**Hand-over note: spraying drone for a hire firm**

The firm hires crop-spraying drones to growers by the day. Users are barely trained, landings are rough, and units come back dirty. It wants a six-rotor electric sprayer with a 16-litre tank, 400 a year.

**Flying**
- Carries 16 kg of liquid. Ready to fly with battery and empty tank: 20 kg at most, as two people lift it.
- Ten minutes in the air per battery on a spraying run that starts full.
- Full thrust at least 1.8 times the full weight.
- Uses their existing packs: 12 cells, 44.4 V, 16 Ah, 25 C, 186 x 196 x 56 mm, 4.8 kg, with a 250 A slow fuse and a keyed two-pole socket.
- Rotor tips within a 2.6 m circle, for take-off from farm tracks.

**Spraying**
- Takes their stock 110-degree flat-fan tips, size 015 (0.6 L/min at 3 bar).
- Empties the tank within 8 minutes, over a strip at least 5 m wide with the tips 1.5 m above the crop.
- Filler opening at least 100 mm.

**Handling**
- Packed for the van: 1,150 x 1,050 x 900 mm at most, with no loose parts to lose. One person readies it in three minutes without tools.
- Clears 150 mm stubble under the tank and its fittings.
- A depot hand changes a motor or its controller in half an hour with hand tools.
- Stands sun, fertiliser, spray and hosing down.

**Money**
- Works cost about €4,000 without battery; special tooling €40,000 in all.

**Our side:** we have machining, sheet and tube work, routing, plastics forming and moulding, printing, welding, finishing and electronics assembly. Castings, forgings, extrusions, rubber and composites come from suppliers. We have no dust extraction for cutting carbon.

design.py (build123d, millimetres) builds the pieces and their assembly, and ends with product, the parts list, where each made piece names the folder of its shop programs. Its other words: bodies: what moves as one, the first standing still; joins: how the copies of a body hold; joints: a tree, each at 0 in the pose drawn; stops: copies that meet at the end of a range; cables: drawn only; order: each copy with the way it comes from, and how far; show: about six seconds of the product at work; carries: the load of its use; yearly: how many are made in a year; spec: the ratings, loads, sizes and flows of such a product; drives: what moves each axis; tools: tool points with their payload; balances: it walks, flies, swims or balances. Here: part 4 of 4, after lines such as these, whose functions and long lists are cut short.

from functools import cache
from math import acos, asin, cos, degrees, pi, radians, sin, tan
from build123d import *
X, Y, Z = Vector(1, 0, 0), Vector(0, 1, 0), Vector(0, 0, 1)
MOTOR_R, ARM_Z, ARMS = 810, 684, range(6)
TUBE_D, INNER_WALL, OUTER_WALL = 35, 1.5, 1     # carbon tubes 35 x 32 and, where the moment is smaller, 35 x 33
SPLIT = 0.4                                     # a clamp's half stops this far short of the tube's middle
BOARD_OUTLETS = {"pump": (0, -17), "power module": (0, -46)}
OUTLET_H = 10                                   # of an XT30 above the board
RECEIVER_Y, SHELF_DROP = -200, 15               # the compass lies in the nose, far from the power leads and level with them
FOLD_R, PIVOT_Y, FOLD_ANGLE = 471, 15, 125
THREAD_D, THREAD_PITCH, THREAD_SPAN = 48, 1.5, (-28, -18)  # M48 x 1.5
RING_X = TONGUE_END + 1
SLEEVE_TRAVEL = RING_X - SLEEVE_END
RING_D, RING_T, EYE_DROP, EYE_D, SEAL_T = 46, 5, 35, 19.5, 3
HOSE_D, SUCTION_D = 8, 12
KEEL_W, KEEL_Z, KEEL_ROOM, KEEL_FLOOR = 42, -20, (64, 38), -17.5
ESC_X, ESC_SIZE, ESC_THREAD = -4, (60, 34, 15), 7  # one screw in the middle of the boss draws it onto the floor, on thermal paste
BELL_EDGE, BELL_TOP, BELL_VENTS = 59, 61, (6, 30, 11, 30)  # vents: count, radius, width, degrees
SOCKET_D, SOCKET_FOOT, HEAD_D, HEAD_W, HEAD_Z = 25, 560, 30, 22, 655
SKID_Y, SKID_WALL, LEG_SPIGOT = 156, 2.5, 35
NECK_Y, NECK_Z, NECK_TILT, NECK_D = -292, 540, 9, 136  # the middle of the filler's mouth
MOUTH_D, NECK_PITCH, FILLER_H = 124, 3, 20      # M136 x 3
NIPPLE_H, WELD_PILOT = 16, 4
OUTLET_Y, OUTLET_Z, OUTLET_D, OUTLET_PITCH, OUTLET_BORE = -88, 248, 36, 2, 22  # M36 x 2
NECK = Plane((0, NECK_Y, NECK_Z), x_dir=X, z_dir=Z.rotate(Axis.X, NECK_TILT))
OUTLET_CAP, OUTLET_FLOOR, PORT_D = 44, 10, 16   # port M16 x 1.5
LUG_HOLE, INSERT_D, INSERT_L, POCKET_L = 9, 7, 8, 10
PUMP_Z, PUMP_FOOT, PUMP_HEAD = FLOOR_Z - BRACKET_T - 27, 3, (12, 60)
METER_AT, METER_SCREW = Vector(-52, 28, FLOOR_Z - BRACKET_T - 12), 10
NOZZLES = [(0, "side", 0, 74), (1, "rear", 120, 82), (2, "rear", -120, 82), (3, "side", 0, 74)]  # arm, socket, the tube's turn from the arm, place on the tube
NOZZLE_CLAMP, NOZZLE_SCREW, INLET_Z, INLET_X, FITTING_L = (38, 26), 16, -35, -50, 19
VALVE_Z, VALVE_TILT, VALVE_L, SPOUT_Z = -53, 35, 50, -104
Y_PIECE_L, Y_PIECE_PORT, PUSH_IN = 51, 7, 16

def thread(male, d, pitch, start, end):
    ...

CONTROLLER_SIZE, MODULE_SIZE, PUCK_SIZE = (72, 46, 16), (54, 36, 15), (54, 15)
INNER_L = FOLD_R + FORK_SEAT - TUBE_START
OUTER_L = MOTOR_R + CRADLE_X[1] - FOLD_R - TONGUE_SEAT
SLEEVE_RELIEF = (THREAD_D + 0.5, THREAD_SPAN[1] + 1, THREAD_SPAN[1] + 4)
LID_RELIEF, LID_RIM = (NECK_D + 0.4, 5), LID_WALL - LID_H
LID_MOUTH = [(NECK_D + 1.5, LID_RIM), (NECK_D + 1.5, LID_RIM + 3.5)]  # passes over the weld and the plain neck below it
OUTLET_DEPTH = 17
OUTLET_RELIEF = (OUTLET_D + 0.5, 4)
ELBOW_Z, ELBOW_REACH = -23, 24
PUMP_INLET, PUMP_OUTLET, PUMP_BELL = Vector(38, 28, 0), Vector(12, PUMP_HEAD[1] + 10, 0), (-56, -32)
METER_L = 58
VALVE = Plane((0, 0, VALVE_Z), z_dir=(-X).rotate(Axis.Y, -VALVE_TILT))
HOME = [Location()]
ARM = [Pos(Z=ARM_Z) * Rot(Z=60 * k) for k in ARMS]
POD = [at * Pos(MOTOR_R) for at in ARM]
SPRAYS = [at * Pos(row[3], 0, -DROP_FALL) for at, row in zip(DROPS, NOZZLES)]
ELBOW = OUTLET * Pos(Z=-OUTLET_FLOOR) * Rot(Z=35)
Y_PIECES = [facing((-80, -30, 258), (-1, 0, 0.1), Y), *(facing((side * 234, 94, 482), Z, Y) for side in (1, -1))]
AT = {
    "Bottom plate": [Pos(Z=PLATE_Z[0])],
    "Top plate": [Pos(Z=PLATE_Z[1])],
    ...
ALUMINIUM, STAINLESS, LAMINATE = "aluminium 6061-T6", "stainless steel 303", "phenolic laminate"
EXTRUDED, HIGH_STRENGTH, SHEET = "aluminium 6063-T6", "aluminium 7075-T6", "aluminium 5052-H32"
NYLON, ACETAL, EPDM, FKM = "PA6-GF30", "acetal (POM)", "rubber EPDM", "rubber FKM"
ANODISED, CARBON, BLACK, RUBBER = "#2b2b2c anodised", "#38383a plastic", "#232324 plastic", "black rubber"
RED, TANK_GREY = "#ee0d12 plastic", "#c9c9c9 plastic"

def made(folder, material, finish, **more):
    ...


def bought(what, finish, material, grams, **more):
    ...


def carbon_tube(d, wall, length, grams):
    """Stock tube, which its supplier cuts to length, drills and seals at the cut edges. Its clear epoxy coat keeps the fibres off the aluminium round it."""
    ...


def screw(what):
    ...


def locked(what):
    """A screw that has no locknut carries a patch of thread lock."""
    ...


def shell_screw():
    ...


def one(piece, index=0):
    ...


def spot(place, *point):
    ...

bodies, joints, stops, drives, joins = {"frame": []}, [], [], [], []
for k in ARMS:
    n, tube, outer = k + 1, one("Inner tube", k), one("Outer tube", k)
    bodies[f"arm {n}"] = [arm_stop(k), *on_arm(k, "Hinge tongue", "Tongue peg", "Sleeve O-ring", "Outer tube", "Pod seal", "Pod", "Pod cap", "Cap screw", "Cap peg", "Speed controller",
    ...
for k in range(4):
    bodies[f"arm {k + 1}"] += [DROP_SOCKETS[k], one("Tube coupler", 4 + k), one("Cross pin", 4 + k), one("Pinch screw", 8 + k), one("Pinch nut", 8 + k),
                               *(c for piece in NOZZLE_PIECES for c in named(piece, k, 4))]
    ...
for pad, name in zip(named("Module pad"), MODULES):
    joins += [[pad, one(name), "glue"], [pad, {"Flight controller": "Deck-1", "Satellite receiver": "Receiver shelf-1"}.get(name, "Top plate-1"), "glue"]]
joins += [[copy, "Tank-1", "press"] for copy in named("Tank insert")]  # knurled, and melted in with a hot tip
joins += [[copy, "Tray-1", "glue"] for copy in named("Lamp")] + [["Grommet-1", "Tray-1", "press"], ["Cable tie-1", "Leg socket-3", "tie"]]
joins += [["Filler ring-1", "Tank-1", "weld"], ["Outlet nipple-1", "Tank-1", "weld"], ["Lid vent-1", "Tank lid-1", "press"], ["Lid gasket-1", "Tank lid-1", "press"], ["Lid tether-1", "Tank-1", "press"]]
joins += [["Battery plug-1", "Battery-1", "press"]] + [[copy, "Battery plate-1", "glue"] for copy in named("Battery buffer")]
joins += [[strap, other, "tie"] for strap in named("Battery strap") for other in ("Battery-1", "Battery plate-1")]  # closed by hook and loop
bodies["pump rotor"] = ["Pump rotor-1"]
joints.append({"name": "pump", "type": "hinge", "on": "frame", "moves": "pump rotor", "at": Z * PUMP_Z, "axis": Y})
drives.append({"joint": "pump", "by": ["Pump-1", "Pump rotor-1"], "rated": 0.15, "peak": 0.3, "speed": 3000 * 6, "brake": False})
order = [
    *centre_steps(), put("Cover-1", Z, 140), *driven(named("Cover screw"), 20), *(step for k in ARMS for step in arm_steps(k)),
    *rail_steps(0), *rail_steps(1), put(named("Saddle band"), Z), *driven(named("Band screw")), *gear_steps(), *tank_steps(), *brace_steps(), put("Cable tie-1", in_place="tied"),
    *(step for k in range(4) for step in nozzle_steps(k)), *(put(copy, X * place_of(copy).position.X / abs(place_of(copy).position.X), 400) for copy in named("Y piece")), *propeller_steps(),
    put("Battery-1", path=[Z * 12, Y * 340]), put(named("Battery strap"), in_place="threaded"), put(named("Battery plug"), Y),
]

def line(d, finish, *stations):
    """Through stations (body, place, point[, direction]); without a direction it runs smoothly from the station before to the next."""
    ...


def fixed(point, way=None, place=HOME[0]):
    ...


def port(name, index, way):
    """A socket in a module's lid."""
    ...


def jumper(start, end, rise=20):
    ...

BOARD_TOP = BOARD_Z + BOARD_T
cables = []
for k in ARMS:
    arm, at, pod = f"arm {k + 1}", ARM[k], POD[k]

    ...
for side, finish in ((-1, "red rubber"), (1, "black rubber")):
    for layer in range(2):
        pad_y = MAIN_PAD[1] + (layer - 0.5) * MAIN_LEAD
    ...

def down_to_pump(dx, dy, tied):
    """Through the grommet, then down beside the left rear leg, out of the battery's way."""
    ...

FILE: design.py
cables += [
    line(4, "black rubber", fixed((*BOARD_OUTLETS["pump"], BOARD_TOP + OUTLET_H), Z), fixed((-15, 2, 702), Y), fixed((-14, 64, 692), Y), fixed((-8, 130, 682)), fixed((-34, 170, 684)),
         *down_to_pump(0, -7, Vector(14.5, 0)), fixed((-30, 112, 274)), fixed((-13, PUMP_HEAD[1], PUMP_Z + 17), -Y)),
    line(2.5, "grey rubber", port("Bus hub", 2, Z), fixed((62, 82, 740)), fixed((36, 150, 722)), fixed((4, 180, 700)),
         *down_to_pump(6, -5.5, Vector(13.4, 3.4)), fixed((-24, 112, 274)), fixed((-7, PUMP_HEAD[1], PUMP_Z + 17), -Y)),
    line(2.5, "grey rubber", port("Bus hub", 1, Z), fixed((58, 80, 746)), fixed((30, 152, 728)), fixed((-4, 178, 692)),
         *down_to_pump(-6, -5.5, Vector(13.4, -3.4)), fixed((-70, 104, 286)), fixed(METER_AT + Vector(-8, 16, 8), -Y)),
    line(4, "black rubber", fixed((*BOARD_OUTLETS["power module"], BOARD_TOP + OUTLET_H), Z), fixed((17, -43, 703), Vector(1, 0.2, 0.2)), fixed((44, -37, 722), Vector(0.5, 0, 1)),
         fixed((68, -39, 744), Vector(1, -0.4, 0)), port("Power module", 1, -Z)),
    jumper(port("Power module", 0, Z), port("Flight controller", 2, -Z)),
    jumper(port("Power module", 2, Z), port("Bus hub", 0, -Z), 26),
    jumper(port("Flight controller", 6, Z), port("Bus hub", 3, -Z), 16),
    jumper(port("Flight controller", 7, Z), port("Radio", 1, -Z), 16),
    jumper(port("Bus hub", 4, Z), port("Radio", 4, -Z), 30),
    line(2.5, "grey rubber", port("Flight controller", 3, Z), fixed((-27, -17, 748), -X), fixed((-39, -22, 716), -Z), fixed((-26, -44, 700)), fixed((0, -100, 700), -Y),
         fixed((0, PUCK_SIZE[0] / 2, PUCK_SIZE[1] / 2), -Y, AT["Satellite receiver"][0])),
    *(line(2, "grey rubber", port("Power module", 3 + (side < 0), Z), fixed((80 + side * 4, -84, 740)), fixed((22 + side * 22, -125, 726)),
           fixed((side * 40, -170, 716)), fixed((side * 39, -205, 696)), fixed((0, 0, -12), Z, lamp)) for side, lamp in zip((1, -1), AT["Lamp"])),
]


def y_port(index, side, way):
    return fixed((side * Y_PIECE_PORT, 0, Y_PIECE_L - PUSH_IN if side else PUSH_IN), way, Y_PIECES[index])


# Liquid: tank, strainer, outlet, pump, flow meter, a Y piece, then one on each side, then the four nozzles; 4 x 0.6 L/min at 0.3 MPa.
PUMP_AT = Pos(Z=PUMP_Z)
cables += [
    line(SUCTION_D, "clear", fixed((ELBOW_REACH, 0, ELBOW_Z), X, ELBOW), fixed((82, -16, 228), Vector(0.05, 1, 0.25)), fixed(PUMP_INLET, -X, PUMP_AT)),
    line(HOSE_D, "clear", fixed(PUMP_OUTLET, Y, PUMP_AT), fixed((-20, 100, 246), Vector(-1, 0, 0.15)), fixed(METER_AT + Y * METER_L / 2, -Y)),
    line(HOSE_D, "clear", fixed(METER_AT - Y * METER_L / 2, -Y), fixed((0, 0, 0), Z, Y_PIECES[0]), y_port(0, 0, Z)),
    line(HOSE_D, "clear", y_port(0, -1, Z), fixed((-195, -10, 300)), fixed((-226, 60, 370)), y_port(2, 0, Z)),
    line(HOSE_D, "clear", y_port(0, 1, Z), fixed((-168, 30, 272), Y), fixed((-80, 118, 272), X), fixed((80, 112, 282)), fixed((170, 90, 325)), fixed((214, 88, 385)), y_port(1, 0, Z)),
]
for k in range(4):
    arm, at, sx = f"arm {k + 1}", ARM[k], 1 if k < 2 else -1
    under = [fixed((430, 0, -38), X, at), (arm, at, (FOLD_R + RING_X + RING_T / 2, 0, -EYE_DROP), X), (arm, at, (700, 0, -37), X)]
    inlet = (arm, SPRAYS[k], (INLET_X - FITTING_L, 0, INLET_Z), X)
    if NOZZLES[k][1] == "side":
        stations = [y_port(1 + k // 2, -1, Z), fixed((sx * 272, 52, 610)), *under, (arm, at, (757, 0, -120), Vector(0.3, 0, -1)), inlet]
    else:
        stations = [y_port(1 + k // 2, 1, Z), fixed((sx * 226, 170, 622)), *under, (arm, HOME[0], (sx * 402, 664, 590)), (arm, HOME[0], (sx * 438, 688, 524), -Z), inlet]
    cables.append(line(HOSE_D, "clear", *stations))

THREAD_L = THREAD_SPAN[1] - THREAD_SPAN[0]


def all_arms(joint, value):
    return {joint.format(k + 1): value for k in ARMS}


product = {
    "name": "Six-rotor spraying drone, 16 litres",
    "yearly": 400,
    "pieces": {
        "Bottom plate": made("bottom_plate", ALUMINIUM, ANODISED),
        "Top plate": made("top_plate", ALUMINIUM, ANODISED),
        "Root clamp": made("root_clamp", ALUMINIUM, ANODISED),
        "Root peg": screw("ISO2338 3x6"),
        "Root bolt": screw("ISO4762 M3x55"),
        "Root nut": screw("ISO10511 M3"),
        "Cover post": made("cover_post", ALUMINIUM, ANODISED),
        "Post screw": locked("ISO7380 M3x8"),
        "Cover": made("cover", "ASA", RED),
        "Cover screw": shell_screw(),
        "Tray": made("tray", "ASA", RED),
        "Tray spacer": bought("round spacer 8 x 15, M3 tapped through", ANODISED, "aluminium", 1.8, threads=[thread(False, 3, 0.5, (0, 0, 0), (0, 0, 15))]),
        "Tray screw": shell_screw(),
        "Lamp": bought("LED lamp 12 mm, 12 V 1 W", BLACK, "PC", 3),
        "Grommet": bought("cable grommet for a 30 mm hole, 1.5 mm panel", RUBBER, "rubber EPDM", 3),
        "Distribution board": made("distribution_board", "FR4", "green"),
        "Spacer": bought("hexagon spacer M3 x 10, tapped through", ANODISED, "aluminium", 0.5, threads=[thread(False, 3, 0.5, (0, 0, 0), (0, 0, 10))]),
        "Spacer screw": locked("ISO7380 M3x6"),
        "Power socket": bought("XT90PW board socket, 90 A peak", "#e8b400 plastic", "PA6", 8),
        "Power plug": bought("XT90 cable plug, 90 A peak", "#e8b400 plastic", "PA6", 7),
        "Rotor fuse": bought("surface-mounted board fuse 80 A, for at least 60 V DC", TANK_GREY, "PA6", 1.5),
        "Strain relief": bought("strain relief bar for four 6.5 mm leads, holes 24 apart", BLACK, "PA6", 3),
        "Relief screw": screw("ISO7380 M3x25"),
        "Relief nut": screw("ISO10511 M3"),
        "Deck": made("deck", LAMINATE, CARBON),
        "Shelf spacer": bought("hexagon spacer M3 x 15, tapped through", ANODISED, "aluminium", 0.8, threads=[thread(False, 3, 0.5, Z * 0, Z * SHELF_DROP)]),
        "Receiver shelf": made("receiver_shelf", LAMINATE, CARBON),
        "Shelf screw": locked("ISO7380 M3x8"),
        "Module pad": made("module_pad", "foam", "black foam"),
        "Flight controller": bought("flight controller for crop spraying, 5 V 5 W, with gyroscopes, accelerometers and barometer", "dark grey paint", "aluminium", 85),
        "Satellite receiver": bought("satellite receiver with compass, 5 V 1 W", BLACK, "ABS", 40),
        "Radio": bought("radio receiver and data link 2.4 GHz, 12 V 2 W", BLACK, "ABS", 30),
        "Power module": bought("power module 11 to 63 V in, 5 V 3 A and 12 V 2 A out", BLACK, "ABS", 40),
        "Bus hub": bought("CAN hub 12 V with pump and flow meter ports and an unswitched 12 V outlet", BLACK, "ABS", 30),
        "Inner tube": carbon_tube(TUBE_D, INNER_WALL, INNER_L, 88),
        "Root collar": made("root_collar", EPDM, RUBBER),
        "Hinge fork": made("hinge_fork", ALUMINIUM, ANODISED, threads=[thread(True, THREAD_D, THREAD_PITCH, *(X * s for s in THREAD_SPAN))]),
        "Fork peg": locked("ISO7380 M3x5"),
        "Hinge pin": screw("ISO2338 5x26"),
        "Hinge tongue": made("hinge_tongue", ALUMINIUM, ANODISED),
        "Tongue peg": locked("ISO4026 M3x5"),
        "Sleeve O-ring": {"bought": "ORING 41x1.5", "finish": RUBBER, "material": "rubber FKM"},
        "Lock sleeve": made("lock_sleeve", ALUMINIUM, ANODISED, threads=[thread(False, THREAD_D, THREAD_PITCH, X * THREAD_SPAN[0], X * SLEEVE_RELIEF[1])]),
        "Outer tube": carbon_tube(TUBE_D, OUTER_WALL, OUTER_L, 40),
        "Hose ring": made("hose_ring", EPDM, RUBBER),
        "Stop ring": made("stop_ring", EPDM, RUBBER),
        "Pod seal": made("pod_seal", EPDM, RUBBER),
        "Pod": made("pod", ALUMINIUM, ANODISED),
        "Pod cap": made("pod_cap", ALUMINIUM, ANODISED),
        "Cap screw": locked("ISO4762 M3x14"),
        "Cap peg": locked("ISO4762 M3x5"),
        "Speed controller": bought("field-oriented speed controller 12S to 14S, 80 A, potted, with XT60, MR60 and signal sockets", BLACK, "aluminium", 85,
                                   threads=[thread(False, 4, 0.7, Z * KEEL_FLOOR, Z * (KEEL_FLOOR + ESC_THREAD))]),
        "Controller screw": locked("ISO10642 M4x10"),
        "Supply plug": bought("XT60 cable plug, 60 A, 90 A peak", "#e8b400 plastic", "PA6", 3.5),
        "Signal plug": bought("keyed three-pin cable plug, sealed", BLACK, "PA6", 0.5),
        "Phase plug": bought("MR60 three-pole cable plug, 60 A, 90 A peak", "#e8b400 plastic", "PA6", 4.5),
        "Motor base": made("motor_base", ALUMINIUM, ANODISED),
        "Motor screw": locked("ISO4762 M4x25"),
        "Lead grommet": bought("cable grommet for a 10 mm hole, 3 mm panel", RUBBER, "silicone", 0.3),
        "Stator": bought("frameless outer-rotor motor 8120, 100 rpm per volt, 48 V 3000 W peak, 36 slots, 42 poles", "copper", "electrical steel", 300),
        "Bearing outer ring": {"bought": "BEARING 6001"},  # sealed, with C3 clearance
        "Bearing inner ring": {"bought": "BEARING 6001"},
        "Bearing spacer": made("bearing_spacer", ALUMINIUM, "aluminium"),
        "Bearing spring": bought("wave washer 21 x 27 x 0.3 for a 6001 bearing, free height 3, 50 N at 1.5", "steel", "stainless spring steel 301", 0.5, flexible=True),
        "Motor shaft": made("motor_shaft", STAINLESS, "stainless steel"),
        "Motor bell": made("motor_bell", ALUMINIUM, ANODISED),
        "Magnet ring": bought("frameless outer-rotor motor 8120, 100 rpm per volt, 48 V 3000 W peak, 36 slots, 42 poles", ANODISED, "steel", 115),
        "Shaft retainer": made("shaft_retainer", STAINLESS, "stainless steel"),
        "Retainer screw": locked("ISO10642 M3x8"),
        "Hub plate": made("hub_plate", HIGH_STRENGTH, ANODISED),
        "Hub screw": locked("ISO7380 M4x12"),
        "Blade bush": made("blade_bush", STAINLESS, "stainless steel"),
        "Blade shim": bought("acetal shim washer 8 x 20 x 0.5", BLACK, ACETAL, 0.2),
        "Blade spring": bought("disc spring DIN 2093 C 16, 16 x 8.2 x 0.4, free height 0.9, 120 N at 0.65", "stainless steel", "stainless spring steel 301", 0.5, flexible=True),
        "Anticlockwise blade": bought("folding propeller blade 29 x 9.5 inch, anticlockwise", BLACK, "PA6-GF30", 64),
        "Clockwise blade": bought("folding propeller blade 29 x 9.5 inch, clockwise", BLACK, "PA6-GF30", 64),
        "Hub strap": made("hub_strap", HIGH_STRENGTH, ANODISED),
        "Blade screw": locked("ISO7380 M5x12"),
        "Middle saddle": made("middle_saddle", ALUMINIUM, ANODISED),
        "Left saddle": made("left_saddle", ALUMINIUM, ANODISED),
        "Right saddle": made("right_saddle", ALUMINIUM, ANODISED),
        "Saddle band": made("saddle_band", ALUMINIUM, ANODISED),
        "Band screw": locked("ISO4762 M3x12"),
        "Rail": made("rail", EXTRUDED, ANODISED),
        "Rail screw": screw("ISO7380 M4x22"),
        "Rail nut": screw("ISO10511 M4"),
        "Leg socket": made("leg_socket", ALUMINIUM, ANODISED),
        "Socket screw": screw("ISO7380 M4x30"),
        "Socket nut": screw("ISO10511 M4"),
        "Leg screw": screw("ISO7380 M4x32"),
        "Leg nut": screw("ISO10511 M4"),
        "Right leg": made("right_leg", ALUMINIUM, ANODISED),
        "Left leg": made("left_leg", ALUMINIUM, ANODISED),
        "Foot sleeve": bought("foam rubber tube 19 x 42, 255 long", "black foam", "foam", 25),
        "Skid": carbon_tube(SOCKET_D, SKID_WALL, 2 * SKID_Y, 85),
        "Left tee shell": made("left_tee_shell", NYLON, BLACK),
        "Right tee shell": made("right_tee_shell", NYLON, BLACK),
        "Brace": made("brace", EXTRUDED, ANODISED),
        "Brace screw": screw("ISO7380 M3x30"),
        "Brace nut": screw("ISO10511 M3"),
        "Tube coupler": made("tube_coupler", NYLON, BLACK),
        "Cross pin": bought("spring pin ISO 8752 3 x 24", "stainless steel", "stainless spring steel 301", 0.8),
        "Pinch screw": screw("ISO4762 M3x16"),
        "Pinch nut": screw("ISO10511 M3"),
        "Hanger holder": made("hanger_holder", ALUMINIUM, ANODISED),
        "Holder bolt": screw("ISO4762 M4x60"),
        "Holder nut": screw("ISO10511 M4"),
        "Hanger": made("hanger", ALUMINIUM, ANODISED),
        "Tank": made("tank", "HDPE", TANK_GREY),
        "Filler ring": made("filler_ring", "HDPE", TANK_GREY, threads=[thread(True, NECK_D, NECK_PITCH, -Z * 2, -Z * FILLER_H)]),
        "Outlet nipple": made("outlet_nipple", "HDPE", TANK_GREY, threads=[thread(True, OUTLET_D, OUTLET_PITCH, -Z * 2, -Z * NIPPLE_H)]),
        "Tank sleeve": bought("spacer sleeve 4.2 x 6 x 40", "stainless steel", "stainless steel 304", 4.6),
        "Tank bolt": screw("ISO4762 M4x50"),
        "Large washer": bought("large washer 4.3 x 15 x 1.2", "stainless steel", "stainless steel 304", 1.5),
        "Tank nut": screw("ISO10511 M4"),
        "Tank insert": bought("brass heat-set insert M4 x 8, 7 over the knurl, for a 6.5 hole", "brass", "brass", 1.5, threads=[thread(False, 4, 0.7, Z * 0, -Z * INSERT_L)]),
        "Lid gasket": made("lid_gasket", FKM, RUBBER),
        "Tank lid": made("tank_lid", "PP", BLACK, threads=[thread(False, NECK_D, NECK_PITCH, -Z * LID_RELIEF[1], Z * LID_MOUTH[1][1])]),
        "Lid vent": bought("push-in breather valve for a 10 mm hole", RUBBER, "silicone", 2),
        "Lid tether": bought("rubber lid tether with a ring for a 136 mm neck and an eye for a 10 mm stem", RUBBER, EPDM, 8),
        "Strainer": bought("tank strainer 50 mesh with FKM sealing flange", RUBBER, "rubber FKM", 6),
        "Outlet cap": made("outlet_cap", ACETAL, BLACK, threads=[thread(False, OUTLET_D, OUTLET_PITCH, Z * OUTLET_RELIEF[1], Z * OUTLET_DEPTH), thread(False, PORT_D, 1.5, Z * 0, -Z * OUTLET_FLOOR)]),
        "Outlet elbow": bought("push-in elbow M16 x 1.5 with FKM sealing washer, for 12 mm hose", BLACK, "PBT", 16, threads=[thread(True, PORT_D, 1.5, Z * 0, Z * 8)]),
        "Pump bracket": made("pump_bracket", SHEET, ANODISED),
        "Pump": bought("diaphragm pump 5 L/min 0.35 MPa with brushless motor 44 to 61 V 60 W and driver, IP67", BLACK, "PA6", 318),
        "Pump rotor": bought("diaphragm pump 5 L/min 0.35 MPa with brushless motor 44 to 61 V 60 W and driver, IP67", "steel", "steel", 70),
        "Pump screw": locked("ISO4762 M4x12"),
        "Flow meter": bought("turbine flow meter 0.3 to 6 L/min, 5 V, for 8 mm hose", BLACK, "acetal (POM)", 30,
                         threads=[thread(False, 3, 0.5, (0, side * METER_SCREW, 12), (0, side * METER_SCREW, 5)) for side in (-1, 1)]),
        "Meter screw": locked("ISO7380 M3x8"),
        "Y piece": bought("push-in Y connector for 8 mm hose", BLACK, "PBT", 12),
        "Cable tie": bought("cable tie 2.5 x 140", BLACK, "PA6", 0.4, flexible=True),
        "Plate spacer": bought("nylon spacer 4.3 x 12 x 3", BLACK, "PA6", 0.3),
        "Battery plate": made("battery_plate", LAMINATE, CARBON),
        "Battery buffer": made("battery_buffer", EPDM, RUBBER),
        "Plate screw": locked("ISO7380 M4x14"),
        "Battery": bought("lithium-polymer battery 12S 44.4 V 16 Ah 25 C in a hard case, with protection, 250 A slow fuse, thermistor and a keyed two-pole socket",
                          "#8c8f93 plastic", "PC", 4800),
        "Battery plug": bought("keyed two-pole anti-spark cable plug with 12 mm contacts, 300 A, 450 A for a minute", BLACK, "PA6", 55),
        "Battery strap": bought("hook-and-loop strap 25 x 650", "black fabric", "fabric", 14, flexible=True),
        "Side drop socket": made("side_drop_socket", ALUMINIUM, ANODISED),
        "Rear drop socket": made("rear_drop_socket", ALUMINIUM, ANODISED),
        "Drop screw": locked("ISO7380 M3x10"),
        "Drop tube": made("drop_tube", ALUMINIUM, ANODISED),
        "Tube plug": bought("ribbed end plug for a 20 mm tube", BLACK, "LDPE", 1),
        "Nozzle body": bought("anti-drip nozzle body for a 20 mm boom, 1 MPa", BLACK, "PP", 48, threads=[
            *(thread(False, 4, 0.7, (0, side * NOZZLE_SCREW, -SPLIT), (0, side * NOZZLE_SCREW, -9)) for side in (-1, 1)),
            thread(False, 10, 1, (INLET_X, 0, INLET_Z), (INLET_X + 9, 0, INLET_Z)),
            thread(True, 19, 1.5, VALVE.offset(VALVE_L).origin, VALVE.offset(VALVE_L - 9).origin)]),
        "Nozzle clamp": bought("boom clamp 20 mm for the nozzle body", BLACK, "PP", 10),
        "Nozzle screw": screw("ISO4762 M4x16"),
        "Valve cap": bought("anti-drip cap with FKM diaphragm and spring, opens at 0.05 MPa", BLACK, "PP", 12, threads=[thread(False, 19, 1.5, Z * 0, -Z * 9)]),
        "Nozzle cap": bought("quarter-turn bayonet nozzle cap with gasket, slotted for a flat-fan tip", "#1f8f1c plastic", "acetal (POM)", 9),
        "Spray tip": bought("flat-fan spray tip 110-015 with flats and screen", BLACK, "acetal (POM)", 3),
        "Hose fitting": bought("hose union M10 x 1 for 8 mm hose", "brass", "brass", 18, threads=[thread(True, 10, 1, Z * 0, -Z * 8)]),
    },
    "bodies": bodies,
    "joins": joins,
    "joints": joints,
    "stops": stops,
    "drives": drives,
    "tools": [{"on": "Tank-1", "at": [0, -30, 390], "payload_kg": 16}],
    "balances": True,
    "carries": [{"on": ["Tank-1"], "newtons": 160}],
    "cables": cables,
    "order": order,
    "show": [
        {"move": {**all_arms("rotor {}", 1800), "pump": 1800}, "seconds": 3, "steady": True},
        {"move": {**all_arms("blade {}a", 90), **all_arms("blade {}b", -90), **all_arms("lock {}.slide", THREAD_L), **all_arms("lock {}.turn", 360 * THREAD_L / THREAD_PITCH)}, "seconds": 1.2},
        {"move": all_arms("lock {}.slide", SLEEVE_TRAVEL), "seconds": 0.5},
        {"move": all_arms("fold {}", 120), "seconds": 1.8},
    ],
    "spec": {"grams": 20000, "volts": 44.4, "watts": 5000, "run_hours": 0.17,
             "flows": [{"of": "water", "bar": 0.05, "in": NECK.offset(-10).origin, "out": spot(ELBOW, ELBOW_REACH - 3, 0, ELBOW_Z), "bore": 8},
                       {"of": "water", "bar": 3.5, "in": spot(SPRAYS[0], INLET_X - FITTING_L + 3, 0, INLET_Z), "out": spot(SPRAYS[0], 0, 0, SPOUT_Z - 15), "bore": 4}],
             "loads": [{"on": one("Hub plate", k), "newtons": 150, "way": [0, 0, 1], "at": spot(POD[k], 0, 0, BELL_TOP)} for k in (0, 5)]},
}
